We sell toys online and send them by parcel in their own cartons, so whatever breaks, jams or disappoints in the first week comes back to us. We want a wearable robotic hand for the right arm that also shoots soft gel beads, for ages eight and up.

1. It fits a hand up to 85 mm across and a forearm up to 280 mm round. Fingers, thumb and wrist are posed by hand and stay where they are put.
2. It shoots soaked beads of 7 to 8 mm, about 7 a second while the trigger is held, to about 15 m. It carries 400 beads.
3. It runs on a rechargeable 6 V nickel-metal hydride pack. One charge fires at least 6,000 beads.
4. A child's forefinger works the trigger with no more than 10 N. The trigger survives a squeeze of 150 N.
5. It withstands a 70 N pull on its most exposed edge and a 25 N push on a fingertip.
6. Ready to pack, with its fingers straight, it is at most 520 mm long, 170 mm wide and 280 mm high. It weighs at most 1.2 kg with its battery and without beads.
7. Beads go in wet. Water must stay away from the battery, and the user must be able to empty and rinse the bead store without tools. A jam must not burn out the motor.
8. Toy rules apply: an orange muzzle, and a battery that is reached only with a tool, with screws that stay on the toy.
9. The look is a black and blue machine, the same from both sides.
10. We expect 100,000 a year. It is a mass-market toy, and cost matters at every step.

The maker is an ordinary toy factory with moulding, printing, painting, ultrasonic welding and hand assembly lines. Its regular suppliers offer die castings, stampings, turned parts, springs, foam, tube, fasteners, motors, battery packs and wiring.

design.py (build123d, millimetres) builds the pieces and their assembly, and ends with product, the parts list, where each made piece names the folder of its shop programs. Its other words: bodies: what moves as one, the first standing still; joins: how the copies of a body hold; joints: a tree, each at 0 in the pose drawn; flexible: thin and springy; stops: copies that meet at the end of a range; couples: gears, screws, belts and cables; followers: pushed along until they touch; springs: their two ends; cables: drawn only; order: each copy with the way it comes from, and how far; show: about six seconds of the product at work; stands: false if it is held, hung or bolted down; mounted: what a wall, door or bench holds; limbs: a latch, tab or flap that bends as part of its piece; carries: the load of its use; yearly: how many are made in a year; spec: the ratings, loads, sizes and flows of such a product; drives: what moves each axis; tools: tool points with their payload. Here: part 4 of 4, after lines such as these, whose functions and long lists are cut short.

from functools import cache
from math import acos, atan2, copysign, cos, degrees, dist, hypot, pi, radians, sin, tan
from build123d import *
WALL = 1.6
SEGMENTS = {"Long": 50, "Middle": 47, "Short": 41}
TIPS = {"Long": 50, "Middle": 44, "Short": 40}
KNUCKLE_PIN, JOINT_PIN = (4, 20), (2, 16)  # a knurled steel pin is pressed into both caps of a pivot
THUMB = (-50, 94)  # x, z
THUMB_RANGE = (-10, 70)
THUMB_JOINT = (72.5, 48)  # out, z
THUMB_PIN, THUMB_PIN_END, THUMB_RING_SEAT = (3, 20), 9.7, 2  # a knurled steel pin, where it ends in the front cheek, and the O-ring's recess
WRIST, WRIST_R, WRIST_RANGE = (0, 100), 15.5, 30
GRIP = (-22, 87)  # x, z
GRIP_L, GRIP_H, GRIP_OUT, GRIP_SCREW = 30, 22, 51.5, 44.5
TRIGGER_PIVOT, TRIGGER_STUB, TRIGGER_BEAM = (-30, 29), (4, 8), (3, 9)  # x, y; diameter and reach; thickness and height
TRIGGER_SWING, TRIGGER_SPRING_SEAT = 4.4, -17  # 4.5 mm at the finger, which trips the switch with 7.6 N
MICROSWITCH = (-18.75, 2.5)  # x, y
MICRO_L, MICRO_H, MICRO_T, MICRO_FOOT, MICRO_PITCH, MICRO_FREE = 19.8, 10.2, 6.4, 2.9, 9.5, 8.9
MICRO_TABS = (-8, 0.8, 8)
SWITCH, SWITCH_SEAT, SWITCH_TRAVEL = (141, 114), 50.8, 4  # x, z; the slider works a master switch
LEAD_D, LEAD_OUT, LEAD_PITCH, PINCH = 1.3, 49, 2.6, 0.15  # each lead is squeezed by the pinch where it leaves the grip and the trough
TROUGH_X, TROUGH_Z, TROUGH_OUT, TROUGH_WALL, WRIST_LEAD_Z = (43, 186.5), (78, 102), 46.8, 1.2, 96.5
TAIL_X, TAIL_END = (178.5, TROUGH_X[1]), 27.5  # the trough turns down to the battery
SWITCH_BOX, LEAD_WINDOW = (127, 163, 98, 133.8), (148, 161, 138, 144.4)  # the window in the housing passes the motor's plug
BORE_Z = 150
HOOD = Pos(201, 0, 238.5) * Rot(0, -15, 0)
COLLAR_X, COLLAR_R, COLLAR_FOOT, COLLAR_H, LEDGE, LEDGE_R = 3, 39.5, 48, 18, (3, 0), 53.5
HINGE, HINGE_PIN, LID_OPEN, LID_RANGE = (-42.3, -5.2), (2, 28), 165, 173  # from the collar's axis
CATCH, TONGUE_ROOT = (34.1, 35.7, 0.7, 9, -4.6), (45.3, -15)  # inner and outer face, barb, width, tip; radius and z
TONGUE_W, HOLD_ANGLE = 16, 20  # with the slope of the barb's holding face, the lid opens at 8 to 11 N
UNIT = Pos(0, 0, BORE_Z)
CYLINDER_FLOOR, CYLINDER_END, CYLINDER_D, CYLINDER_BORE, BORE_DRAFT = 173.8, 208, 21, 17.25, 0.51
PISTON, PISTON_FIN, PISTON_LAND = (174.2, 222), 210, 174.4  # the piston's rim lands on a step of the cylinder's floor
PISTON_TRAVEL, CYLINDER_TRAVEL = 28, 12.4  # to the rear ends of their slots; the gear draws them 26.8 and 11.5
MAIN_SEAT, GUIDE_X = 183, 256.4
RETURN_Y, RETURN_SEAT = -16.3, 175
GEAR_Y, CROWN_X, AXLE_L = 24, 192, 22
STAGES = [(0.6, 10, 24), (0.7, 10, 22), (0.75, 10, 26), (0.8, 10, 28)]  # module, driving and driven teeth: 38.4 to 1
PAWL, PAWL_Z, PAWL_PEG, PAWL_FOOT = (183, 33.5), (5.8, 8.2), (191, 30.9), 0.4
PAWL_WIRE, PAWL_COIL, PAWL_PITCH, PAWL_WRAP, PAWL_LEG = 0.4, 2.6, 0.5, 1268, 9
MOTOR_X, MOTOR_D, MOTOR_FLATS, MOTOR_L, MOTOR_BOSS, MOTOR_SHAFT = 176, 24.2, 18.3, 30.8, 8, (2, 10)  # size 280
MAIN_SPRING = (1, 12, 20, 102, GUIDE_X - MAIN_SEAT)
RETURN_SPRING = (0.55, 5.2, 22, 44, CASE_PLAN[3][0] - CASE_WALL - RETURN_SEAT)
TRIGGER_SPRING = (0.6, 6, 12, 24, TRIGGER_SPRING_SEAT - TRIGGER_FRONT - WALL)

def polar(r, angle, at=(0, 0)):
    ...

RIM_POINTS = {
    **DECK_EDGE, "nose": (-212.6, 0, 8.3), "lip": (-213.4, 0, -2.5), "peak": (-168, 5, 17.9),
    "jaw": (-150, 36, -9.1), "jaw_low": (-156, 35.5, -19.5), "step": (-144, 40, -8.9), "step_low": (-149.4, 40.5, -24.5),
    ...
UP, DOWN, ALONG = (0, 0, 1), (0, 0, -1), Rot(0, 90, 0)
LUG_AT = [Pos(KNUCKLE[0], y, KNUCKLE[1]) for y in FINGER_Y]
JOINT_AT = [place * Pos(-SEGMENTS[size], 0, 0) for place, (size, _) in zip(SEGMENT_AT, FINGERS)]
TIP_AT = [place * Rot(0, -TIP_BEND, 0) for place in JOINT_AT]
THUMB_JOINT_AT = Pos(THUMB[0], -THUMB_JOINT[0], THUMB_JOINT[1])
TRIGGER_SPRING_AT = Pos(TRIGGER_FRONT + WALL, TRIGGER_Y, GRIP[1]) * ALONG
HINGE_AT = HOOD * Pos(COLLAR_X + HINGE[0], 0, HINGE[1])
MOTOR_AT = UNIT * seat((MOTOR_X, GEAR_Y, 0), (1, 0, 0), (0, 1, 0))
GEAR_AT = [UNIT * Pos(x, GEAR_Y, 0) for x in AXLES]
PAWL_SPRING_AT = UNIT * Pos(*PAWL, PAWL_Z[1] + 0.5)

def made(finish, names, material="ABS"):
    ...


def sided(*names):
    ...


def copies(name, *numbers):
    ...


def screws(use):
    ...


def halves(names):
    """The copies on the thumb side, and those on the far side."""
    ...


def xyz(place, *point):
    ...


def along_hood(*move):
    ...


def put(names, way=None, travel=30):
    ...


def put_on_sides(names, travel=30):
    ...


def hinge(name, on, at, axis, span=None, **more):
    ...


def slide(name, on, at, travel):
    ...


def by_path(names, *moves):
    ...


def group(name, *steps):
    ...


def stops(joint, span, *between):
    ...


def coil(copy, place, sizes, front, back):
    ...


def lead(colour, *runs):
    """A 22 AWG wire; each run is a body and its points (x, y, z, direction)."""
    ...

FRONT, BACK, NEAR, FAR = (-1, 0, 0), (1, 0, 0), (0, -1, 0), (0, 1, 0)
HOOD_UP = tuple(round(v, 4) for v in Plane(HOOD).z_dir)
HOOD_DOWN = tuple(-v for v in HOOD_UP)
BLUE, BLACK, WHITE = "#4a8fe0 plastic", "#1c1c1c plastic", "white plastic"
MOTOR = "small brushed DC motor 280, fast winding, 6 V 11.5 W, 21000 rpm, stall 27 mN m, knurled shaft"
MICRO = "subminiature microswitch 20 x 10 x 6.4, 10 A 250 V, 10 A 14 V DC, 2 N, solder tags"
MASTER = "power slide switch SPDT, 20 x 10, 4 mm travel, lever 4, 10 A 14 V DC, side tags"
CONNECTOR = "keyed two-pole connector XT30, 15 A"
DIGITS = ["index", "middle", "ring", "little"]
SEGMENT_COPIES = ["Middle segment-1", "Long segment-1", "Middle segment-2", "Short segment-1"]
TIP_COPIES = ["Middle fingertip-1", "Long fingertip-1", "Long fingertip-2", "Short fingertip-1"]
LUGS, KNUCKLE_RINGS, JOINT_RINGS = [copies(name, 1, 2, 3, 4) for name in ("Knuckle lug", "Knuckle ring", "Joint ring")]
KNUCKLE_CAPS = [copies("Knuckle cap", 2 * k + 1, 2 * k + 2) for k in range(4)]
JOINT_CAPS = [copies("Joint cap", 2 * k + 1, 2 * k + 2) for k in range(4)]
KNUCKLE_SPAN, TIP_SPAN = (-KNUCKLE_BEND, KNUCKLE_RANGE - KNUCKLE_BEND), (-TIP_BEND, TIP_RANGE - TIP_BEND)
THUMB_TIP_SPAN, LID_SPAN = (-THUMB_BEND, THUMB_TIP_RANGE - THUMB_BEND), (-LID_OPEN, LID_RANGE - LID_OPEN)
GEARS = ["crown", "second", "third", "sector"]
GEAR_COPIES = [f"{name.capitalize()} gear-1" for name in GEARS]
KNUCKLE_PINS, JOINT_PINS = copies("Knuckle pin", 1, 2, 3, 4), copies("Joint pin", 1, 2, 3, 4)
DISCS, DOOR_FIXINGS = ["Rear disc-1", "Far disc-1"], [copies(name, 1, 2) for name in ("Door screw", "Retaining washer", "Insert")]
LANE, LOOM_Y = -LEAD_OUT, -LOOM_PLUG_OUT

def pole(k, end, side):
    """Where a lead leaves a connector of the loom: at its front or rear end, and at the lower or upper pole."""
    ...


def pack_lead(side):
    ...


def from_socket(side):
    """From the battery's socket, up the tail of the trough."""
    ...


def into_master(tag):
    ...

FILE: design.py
def over_wrist(side):
    """From the trigger's plug, through the pinch of the trough, and behind the shield to the pinch of the grip."""
    apart, rear = side * (LEAD_D - PINCH) / 2, GRIP[0] + GRIP_L / 2
    fixed = [(*pole(0, -1, side), FRONT), *[(x, LANE, WRIST_LEAD_Z + apart, FRONT) for x in (66, TROUGH_X[0] - 13)], (14, LANE, 94 + 1.4 * apart, (-1, 0, -0.4))]
    return ("frame", fixed), ("wrist", [(x, LANE, GRIP[1] + apart, FRONT) for x in (rear + 1, rear - WALL)])


def to_microswitch(side):
    x, z, tag = MICROSWITCH[0] + 6, GRIP[1] + side * 2.6, MICROSWITCH[1] + MICRO_TABS[side < 0] - 0.25
    return "wrist", [(x, LANE + 4.4, GRIP[1] + side * 0.7, FAR), *([(x, MICROSWITCH[1] + MICRO_TABS[0], z, FAR)] if side < 0 else []), (x, tag, GRIP[1] + side * 0.7, FAR)]


def to_motor(side):
    """From the motor's plug, up behind the switch and through the housing's window into the gearbox."""
    x, (_, _, z0, z1), tag_x, tag_z = 156.6 - side * LEAD_PITCH / 2, LEAD_WINDOW, MOTOR_X - MOTOR_L - 2.7, BORE_Z - 1.2
    slot_x, slot_z, y = 143.5 - side * 0.85, 143.5 + side * 0.9, GEAR_Y - side * 8
    return [(*pole(1, 1, side), BACK), (x, -50.6, 99, UP), (x, -50, 114, UP), (x, -45, 133, (0, 0.2, 1)), (x, -39, (z0 + z1) / 2, FAR),
            (slot_x, -13, slot_z, FAR), (slot_x, -6, slot_z, FAR), (tag_x, y + slot_z - tag_z, slot_z, FAR), (tag_x, y, tag_z, UP)]


def trim(k):
    """The disc and the trim of one side; the last two screws are driven from inside the open shell."""
    side, way, inward = ("Thumb side", NEAR, FAR) if k == 0 else ("Far", FAR, NEAR)
    outside = [DISCS[k], halves(screws("disc"))[k], f"Disc cap-{k + 1}", f"{side} rail-1", f"{side} cover plate-1", halves(screws("cover"))[k], f"{side} armour-1"]
    return [*[put(names, way) for names in outside], put(halves(screws("trim"))[k], inward)]


product = {
    "name": "Wearable toy robotic hand with gel bead blaster",
    "yearly": 100000,
    "pieces": {
        **made(BLACK, sided("forearm shell", "hand shell", "housing", "cover plate")),
        **made(BLACK, ["Cuff band", "Battery door", "Rear disc", "Far disc", "Switch cover", "Hand plate", "Upper grip", "Lower grip", "Knuckle lug", "Thumb tip", "Pivot washer"]),
        **made(BLACK, ["Strut", "Hood deck", "Hopper bowl", "Funnel", "Upper case", "Lower case", "Breech", *[f"{size} fingertip" for size in TIPS]]),
        **made(BLUE, sided("strip", "armour", "rail", "wrist link")),
        **made(BLUE, ["Disc cap", "Rim guard", "Slider", "Trigger", "Knuckle cap", "Joint cap", "Thumb base", "Hood rim", "Hood chin", "Lid", *[f"{size} segment" for size in SEGMENTS]]),
        **made("#f26a21 plastic", ["Muzzle tip"]),
        **made(WHITE, ["Motor pinion", "Second gear", "Sector gear", "Pawl", "Cylinder", "Spring guide"], "acetal (POM)"),
        **made(WHITE, ["Crown gear", "Third gear", "Piston"], "PA6"),
        **made("spring steel", ["Main spring", "Return spring", "Trigger spring", "Pawl spring"], "spring steel"),
        **made("aluminium", ["Barrel"], "aluminium 6063-T6"),
        **made("black foam", ["Arm pad"], "foam"),
        "Screw": {"bought": "TAPPING 3x10"},
        "Small screw": {"bought": "TAPPING 2.3x7"},
        "Case screw": {"bought": "TAPPING 2.3x18"},
        "Strut screw": {"bought": "TAPPING 2.3x10"},
        "Door screw": {"bought": "ISO7045 M3x6"},
        "Insert": {"bought": "INSERT M3x4"},
        "Retaining washer": {"bought": "nylon screw retaining washer for M3, 6 x 0.5", "material": "PA6", "finish": WHITE, "grams": 0.01},
        "Axle": {"bought": "ISO2338 2x22"},
        "Pawl pin": {"bought": "ISO2338 2x12"},
        "Sector axle": {"bought": "ISO2338 3x22"},
        **{name: {"bought": f"knurled hinge pin {d} x {length}", "material": "steel", "finish": "zinc steel", "grams": grams}
           for name, (d, length), grams in (("Hinge pin", HINGE_PIN, 0.7), ("Knuckle pin", KNUCKLE_PIN, 1.9), ("Joint pin", JOINT_PIN, 0.4), ("Thumb pin", THUMB_PIN, 1.1))},
        "Wave washer": {"bought": "wave spring washer for bearing 608, 21.6 x 17.8 x 0.3, 30 N", "material": "spring steel", "finish": "bright steel", "grams": 0.28, "flexible": True},
        **{name: {"bought": f"ORING {size}", "material": "rubber NBR", "finish": "black rubber"} for name, size in (("Piston ring", "14x2"), ("Knuckle ring", "8x1"), ("Joint ring", "4x1"), ("Thumb ring", "3x1"))},
        "Motor": {"bought": MOTOR, "material": "steel", "finish": "zinc steel", "grams": 41.5},
        "Motor shaft": {"bought": MOTOR, "material": "steel", "finish": "steel", "grams": 0.3},
        "Capacitor": {"bought": "ceramic disc capacitor 100 nF 50 V", "material": "ceramic", "finish": "orange paint", "grams": 0.2},
        "Microswitch": {"bought": MICRO, "material": "PBT", "finish": BLACK, "grams": 1.6},
        "Microswitch plunger": {"bought": MICRO, "material": "PBT", "finish": "red plastic", "grams": 0.01},
        "Master switch": {"bought": MASTER, "material": "steel", "finish": "zinc steel", "grams": 3.5},
        "Master lever": {"bought": MASTER, "material": "acetal (POM)", "finish": BLACK, "grams": 0.3},
        "Battery pack": {"bought": "NiMH battery pack 6 V 700 mAh, 5 x AAA, with resettable fuse that holds 2 A and trips at 4 A", "material": "sleeved cells", "finish": "green plastic", "grams": 62},
        **{f"{use} {half}": {"bought": f"{CONNECTOR}, {half}", "material": "PA6", "finish": "yellow plastic", "grams": 1} for use in ("Battery", "Loom") for half in ("plug", "socket")}},
    "bodies": {
        "frame": ["Thumb side forearm shell-1"],
        "wrist": ["Thumb side hand shell-1", "Far hand shell-1", "Hand plate-1", "Upper grip-1", "Lower grip-1", "Microswitch-1", "Trigger spring-1", *LUGS,
                  *copies("Pivot washer", 1, 2, 3), *copies("Wave washer", 1, 2, 3), *screws("lug"), *screws("plate"), *screws("grip"), *screws("pivot")],
        **{f"{digit} knuckle": [SEGMENT_COPIES[k], *KNUCKLE_CAPS[k], *JOINT_CAPS[k], KNUCKLE_PINS[k], JOINT_PINS[k], KNUCKLE_RINGS[k], JOINT_RINGS[k]] for k, digit in enumerate(DIGITS)},
        **{f"{digit} tip": [TIP_COPIES[k]] for k, digit in enumerate(DIGITS)},
        "thumb": ["Thumb base-1", "Thumb pin-1", "Thumb ring-1"], "thumb tip": ["Thumb tip-1"],
        "trigger": ["Trigger-1"], "plunger": ["Microswitch plunger-1"], "slider": ["Slider-1", "Master lever-1"], "lid": ["Lid-1"],
        "rotor": ["Motor shaft-1", "Motor pinion-1"], **{name: [copy] for name, copy in zip(GEARS, GEAR_COPIES)},
        "pawl": ["Pawl-1"], "piston": ["Piston-1", "Piston ring-1"], "cylinder": ["Cylinder-1"]},
    "joins": [
        # Solvent cement, ABS to ABS; nothing that moves lies near it.
        *[[f"Rim guard-{k + 1}", DISCS[k], "glue"] for k in (0, 1)], ["Hood deck-1", "Hood rim-1", "glue"],
        # Adhesive tape, not glue: a strip peels off the screw under it
        *[[f"{side} strip-1", f"{side} forearm shell-1", "glue"] for side in ("Thumb side", "Far")],
        ["Arm pad-1", "Battery door-1", "glue"], *[["Arm pad-2", f"{name}-1", "glue"] for name in sided("housing")],
        *[[f"Disc cap-{k + 1}", DISCS[k], "snap"] for k in (0, 1)], ["Funnel-1", "Hood deck-1", "snap"],
        # Crush ribs and knurls bite 0.1 a side, deeper than they are drawn
        *[[pins[k], cap, "press"] for pins, caps in ((KNUCKLE_PINS, KNUCKLE_CAPS), (JOINT_PINS, JOINT_CAPS)) for k in range(4) for cap in caps[k]],
        *[[insert, "Battery door-1", "press"] for insert in DOOR_FIXINGS[2]], ["Thumb pin-1", "Thumb base-1", "press"],
        ["Slider-1", "Master lever-1", "press"], ["Hinge pin-1", "Hood deck-1", "press"], ["Motor pinion-1", "Motor shaft-1", "press"],
        # These are also shut in at both ends, by the case and the housing.
        ["Pawl pin-1", "Lower case-1", "press"], ["Barrel-1", "Breech-1", "press"], ["Muzzle tip-1", "Barrel-1", "press"],
        ["Capacitor-1", "Motor-1", "solder"]],
    "joints": [
        hinge("wrist", "frame", (WRIST[0], 0, WRIST[1]), NEAR, (0, WRIST_RANGE), holds_by=["Wave washer-2", "Thumb side wrist link-1"]),
        *[hinge(f"{digit} knuckle", "wrist", xyz(LUG_AT[k]), NEAR, KNUCKLE_SPAN, holds_by=[KNUCKLE_RINGS[k], LUGS[k]]) for k, digit in enumerate(DIGITS)],
        *[hinge(f"{digit} tip", f"{digit} knuckle", xyz(JOINT_AT[k]), NEAR, TIP_SPAN, holds_by=[JOINT_RINGS[k], TIP_COPIES[k]]) for k, digit in enumerate(DIGITS)],
        hinge("thumb", "wrist", (THUMB[0], -THUMB_JOINT[0], THUMB[1]), FAR, THUMB_RANGE, holds_by=["Wave washer-1", "Thumb base-1"]),
        hinge("thumb tip", "thumb", xyz(THUMB_JOINT_AT), BACK, THUMB_TIP_SPAN, holds_by=["Thumb ring-1", "Thumb tip-1"]),
        hinge("lid", "frame", xyz(HINGE_AT), NEAR, LID_SPAN, holds_by="hand", posed=True),  # it swings freely, and falls open on to its stop
        hinge("trigger", "wrist", (*TRIGGER_PIVOT, GRIP[1]), UP, (0, TRIGGER_SWING)),
        slide("plunger", "wrist", (MICROSWITCH[0] - MICRO_FREE, 0, GRIP[1]), 1),
        slide("slider", "frame", (SWITCH[0], -SWITCH_SEAT, SWITCH[1]), SWITCH_TRAVEL),
        hinge("rotor", "frame", xyz(MOTOR_AT), BACK),
        *[hinge(name, "frame", xyz(place), UP) for name, place in zip(GEARS, GEAR_AT)],
        hinge("pawl", "frame", xyz(UNIT, *PAWL, 0), UP, (-1, 9)),
        slide("piston", "frame", xyz(UNIT, PISTON[1], 0, 0), PISTON_TRAVEL),
        slide("cylinder", "frame", xyz(UNIT, CYLINDER_END, 0, 0), CYLINDER_TRAVEL)],
    "stops": [
        *stops("wrist", (0, WRIST_RANGE), "Thumb side hand shell-1", "Thumb side wrist link-1"),
        *[s for k, digit in enumerate(DIGITS) for s in stops(f"{digit} knuckle", KNUCKLE_SPAN, KNUCKLE_CAPS[k][0], LUGS[k])],
        *[s for k, digit in enumerate(DIGITS) for s in stops(f"{digit} tip", TIP_SPAN, JOINT_CAPS[k][0], TIP_COPIES[k])],
        *stops("thumb", THUMB_RANGE, "Thumb base-1", "Thumb side hand shell-1"),
        *stops("thumb tip", THUMB_TIP_SPAN, "Thumb tip-1", "Thumb base-1"),
        *stops("lid", LID_SPAN, "Lid-1", "Hood deck-1"),
        *stops("trigger", (0, TRIGGER_SWING), "Trigger-1", "Lower grip-1"),
        *stops("slider", (0, SWITCH_TRAVEL), "Master lever-1", "Master switch-1"),
        *stops("piston", [0], "Piston-1", "Cylinder-1"), *stops("piston", [PISTON_TRAVEL], "Piston-1", "Lower case-1"),
        *stops("cylinder", [0], "Cylinder-1", "Breech-1"), *stops("cylinder", [CYLINDER_TRAVEL], "Cylinder-1", "Lower case-1")],
    # Before the case is shut, silicone grease goes on all teeth and axles, on ratchet, cam and hook, and on the guides of piston and cylinder.
    "couples": [
        *[{"follows": GEARS[k - 1], "drive": GEARS[k], "ratio": -STAGES[k][2] / STAGES[k][1], "between": GEAR_COPIES[k - 1:k + 1]} for k in (3, 2, 1)],
        {"follows": "rotor", "drive": "crown", "ratio": STAGES[0][2] / STAGES[0][1], "between": ["Motor pinion-1", "Crown gear-1"]}],
    "followers": [
        {"joint": "piston", "between": ["Piston-1", "Sector gear-1"], "toward": -1},
        {"joint": "cylinder", "between": ["Cylinder-1", "Sector gear-1"], "toward": -1},
        {"joint": "pawl", "between": ["Pawl-1", "Crown gear-1"], "toward": -1},
        {"joint": "plunger", "between": ["Microswitch plunger-1", "Trigger-1"], "toward": -1},
        {"joint": "catch", "between": ["Hood deck-1", "Lid-1"], "toward": -1}],
    "limbs": [{"name": "catch", "of": "Hood deck-1", "box": [[COLLAR_X + CATCH[1], -TONGUE_W / 2 - 0.5, TONGUE_ROOT[1] + 0.5], [COLLAR_X + COLLAR_FOOT, TONGUE_W / 2 + 0.5, 1]],
               "at": xyz(HOOD, COLLAR_X + TONGUE_ROOT[0], 0, TONGUE_ROOT[1] + 0.5), "axis": list(FAR), "range": [0, 3.2]}],
    "springs": [
        coil("Main spring-1", UNIT * Pos(MAIN_SEAT, 0, 0) * ALONG, MAIN_SPRING, "piston", "frame"),
        coil("Return spring-1", UNIT * Pos(RETURN_SEAT, RETURN_Y, 0) * ALONG, RETURN_SPRING, "cylinder", "frame"),
        coil("Trigger spring-1", TRIGGER_SPRING_AT, TRIGGER_SPRING, "trigger", "wrist"),
        {"copy": "Pawl spring-1", "from": ["frame", xyz(PAWL_SPRING_AT, PAWL_LEG, PAWL_COIL, -0.3)], "to": ["pawl", xyz(PAWL_SPRING_AT, *polar(PAWL_LEG, PAWL_WRAP + 180, polar(PAWL_COIL, PAWL_WRAP + 90)), 2)]}],
    # Under load the motor runs at 16000 rpm; over 38.4 to 1 that is 7 beads a second, at about 30 m/s.
    # Cocking takes 0.095 N m on average and 0.22 at most; the peak is the stall on this pack, less a third lost in the gears.
    "drives": [{"joint": "sector", "by": ["Motor-1", "Motor shaft-1"], "rated": 0.1, "peak": 0.42, "speed": 2520, "brake": False}],
    "tools": [{"on": TIP_COPIES[1], "at": xyz(TIP_AT[1], -TIPS["Long"], 0, 0), "payload_kg": 0}],  # the digits are posed, and lift nothing
    "carries": [{"on": ["Hopper bowl-1"], "newtons": 1}],  # 400 soaked beads
    # One rail: 6 V from the NiMH pack, 1.9 A when firing, and 7 A at a start or a stall; switches bear 10 A, connectors 15 A.
    # A jam draws 3.5 times what the pack's resettable fuse holds, and trips it in about 3 s, before the winding passes 60 deg C.
    # The rail feeds the one motor through the master switch (the stop) and the trigger's microswitch; there is no board.
    # Pack, grip and gearbox each end in a keyed plug; the loom is the master switch with the three sockets.
    "cables": [
        lead("red", ("frame", pack_lead(1))),
        lead("black", ("frame", pack_lead(-1))),
        lead("red", ("frame", [*from_socket(1), (sum(TAIL_X) / 2 + LEAD_PITCH / 2, LANE, 90, UP), (175, -48.4, 99, FRONT), (153, -48.4, 99.4, FRONT), *into_master(1)])),
        lead("red", ("frame", [(*pole(0, 1, 1), BACK), (120, LANE, 99.2, BACK), (135, LANE, 99.4, BACK), *into_master(0)])),
        lead("red", ("frame", [(*pole(0, 1, -1), BACK), (*pole(1, -1, 1), BACK)])),
        lead("black", ("frame", [*from_socket(-1), (176.5, LANE, 82, FRONT), (pole(1, -1, -1)[0], LOOM_Y, 80.4, FRONT), (125.7, LOOM_Y, 84.5, UP), (*pole(1, -1, -1), BACK)])),
        *[lead("red", *over_wrist(side), to_microswitch(side)) for side in (1, -1)],
        lead("red", ("frame", to_motor(1))),
        lead("black", ("frame", to_motor(-1)))],
    "order": [
        group("motor", put(["Motor-1", "Motor shaft-1"]), put("Motor pinion-1", BACK), put("Capacitor-1", FRONT)),
        group("piston", put("Piston-1"), put("Piston ring-1", FRONT), put("Main spring-1", BACK, 50), put("Spring guide-1", BACK, 40)),
        group("pump", put("Breech-1"), put("Barrel-1", FRONT), put("Muzzle tip-1", FRONT), put("Cylinder-1", BACK), put("Return spring-1", BACK), put("@piston", BACK, 60), put("Sector gear-1", FAR)),
        group("gearbox", put("Lower case-1"), put([*copies("Axle", 1, 2, 3), "Sector axle-1", "Pawl pin-1"], UP),
              *[put(name, UP) for name in ("Third gear-1", "Second gear-1", "@motor", "Crown gear-1", "@pump", "Pawl-1", "Pawl spring-1")],
              put("Upper case-1", UP, 40), put(copies("Case screw", 1, 2, 3, 4, 5, 6), UP)),
        group("deck", put("Hood deck-1"), *put_on_sides(copies("Strut", 1, 2)), *put_on_sides(copies("Strut screw", 1, 2))),
        group("hood", put("Hood rim-1"), by_path("@deck", along_hood(0, 0, 35), along_hood(20, 0, 0), along_hood(0, 0, 60)),
              put("Funnel-1", HOOD_UP), put("Lid-1", HOOD_UP), put("Hinge pin-1", NEAR),
              put("Hopper bowl-1", HOOD_DOWN, 60), put(screws("bowl"), HOOD_DOWN), put("Hood chin-1", along_hood(-0.5, 0, -1), 60), put(screws("chin"), HOOD_DOWN, 40)),
        group("cuff", put("Cuff band-1"), put(DOOR_FIXINGS[0], DOWN), put(DOOR_FIXINGS[1], UP)),
        group("door", put("Battery door-1"), put(DOOR_FIXINGS[2], DOWN), put("Arm pad-1", UP)),
        group("connector", put("Battery socket-1"), put("Battery plug-1", BACK)),
        *[group(name, put(f"Loom socket-{n}"), put(f"Loom plug-{n}", way)) for name, n, way in (("trigger connector", 1, FRONT), ("motor connector", 2, BACK))],
        *[group(digit, put(SEGMENT_COPIES[k]), put(LUGS[k], BACK, 40), put(TIP_COPIES[k], DOWN), put([KNUCKLE_RINGS[k], JOINT_RINGS[k]], NEAR),
                put([KNUCKLE_CAPS[k][0], JOINT_CAPS[k][0]], NEAR), put([KNUCKLE_PINS[k], JOINT_PINS[k]], FAR), put([KNUCKLE_CAPS[k][1], JOINT_CAPS[k][1]], FAR)) for k, digit in enumerate(DIGITS)],
        group("thumb tip", put("Thumb tip-1"), put("Thumb ring-1", BACK)),
        group("thumb", put("Thumb base-1"), put("@thumb tip", DOWN), put("Thumb pin-1", BACK)),
        group("trigger", put("Trigger-1"), put("Trigger spring-1", BACK)),
        group("grip", put("Lower grip-1"), put(["Microswitch-1", "Microswitch plunger-1"], UP), put("@trigger", UP)),
        group("hand", put("Thumb side hand shell-1"), put("Far hand shell-1", FAR), by_path("Upper grip-1", (0, 0, 10), (-3, 0, 0), (0, 0, 45)), put("@grip", DOWN, 50), put(screws("grip"), DOWN),
              *[put("@" + digit, FRONT) for digit in DIGITS], put(screws("lug"), BACK), put("Hand plate-1", UP), put(screws("plate"), DOWN, 60),
              put("@thumb", NEAR), put("Wave washer-1", NEAR), put("Pivot washer-1", NEAR), put(screws("pivot")[0], NEAR)),
        group("far side", put("Far forearm shell-1"), put("Far wrist link-1", FAR), put(halves(screws("link"))[1], FAR), *trim(1)),
        # The blaster
        put("Thumb side housing-1"), put("@gearbox", FAR, 60), put("Far housing-1", FAR, 50), put(screws("shell"), FAR, 50),
        put("@hood", HOOD_UP, 90), put(screws("hood"), HOOD_DOWN), *put_on_sides(screws("strut")),
        # Everything goes on the thumb-side shell, and is plugged and covered while the forearm is open.
        put("Thumb side forearm shell-1", NEAR, 70), put("@cuff", FAR, 60), put("Thumb side wrist link-1", NEAR),
        *[put(halves(screws(use))[0], NEAR) for use in ("housing", "cuff", "link")], *trim(0),
        put("@hand", FAR, 70), put("Wave washer-2", NEAR), put("Pivot washer-2", NEAR), put(screws("pivot")[1], NEAR),
        put(["Master switch-1", "Master lever-1"], FAR), put("@trigger connector", FAR), put("@motor connector", FAR),
        by_path("Switch cover-1", (0, 32, 0), (290, 0, 0)), put(screws("switch"), FAR), put("Slider-1", NEAR), put("Arm pad-2", DOWN),
        put("@far side", FAR, 70), *[put(halves(screws(use))[1], FAR) for use in ("housing", "cuff")], put(screws("keel"), FAR, 60),
        put("Wave washer-3", FAR), put("Pivot washer-3", FAR), put(screws("pivot")[2], FAR),
        *put_on_sides(copies("Rim guard", 1, 2)), *put_on_sides([f"{name}-1" for name in sided("strip")]),
        # As at each charge, the pack and its door go in from the elbow.
        *[by_path(name, (0, 0, 34), (90, 0, 0)) for name in ("Battery pack-1", "@connector")], by_path("@door", (0, 0, 28), (90, 0, 0))],
    "show": [
        {"move": {"lid": -LID_OPEN, **{f"{d} knuckle": KNUCKLE_SPAN[0] for d in DIGITS}, **{f"{d} tip": TIP_SPAN[0] for d in DIGITS}, "thumb": 60, "thumb tip": THUMB_TIP_SPAN[0]}, "seconds": 1.5},
        {"move": {"slider": SWITCH_TRAVEL, "wrist": 20, **{f"{d} knuckle": 30 for d in DIGITS}, **{f"{d} tip": 15 for d in DIGITS}, "thumb": 0, "thumb tip": 15}, "seconds": 1.5},
        {"move": {"trigger": TRIGGER_SWING}, "seconds": 0.4},
        {"move": {"sector": 720}, "seconds": 1.6, "steady": True},
        {"move": {"trigger": 0, "wrist": 0, **{f"{d} {joint}": 0 for d in DIGITS for joint in ("knuckle", "tip")}, "thumb tip": 0}, "seconds": 1}],
    "spec": {"grams": 950, "volts": 6, "watts": 11.5,
             "loads": [{"joint": "trigger", "newtons": 150},
                       {"on": "Hood rim-1", "newtons": 70, "way": list(HOOD_UP), "at": xyz(HOOD, *RIM_POINTS["lip"])},  # the pull test of toys
                       {"on": TIP_COPIES[1], "newtons": 25, "way": list(BACK), "at": xyz(TIP_AT[1], 4 - TIPS["Long"], 0, 0)}]},
    "stands": False,
    "mounted": ["Cuff band-1"]}  # nothing is bolted down: it is worn on the forearm and held by its grip
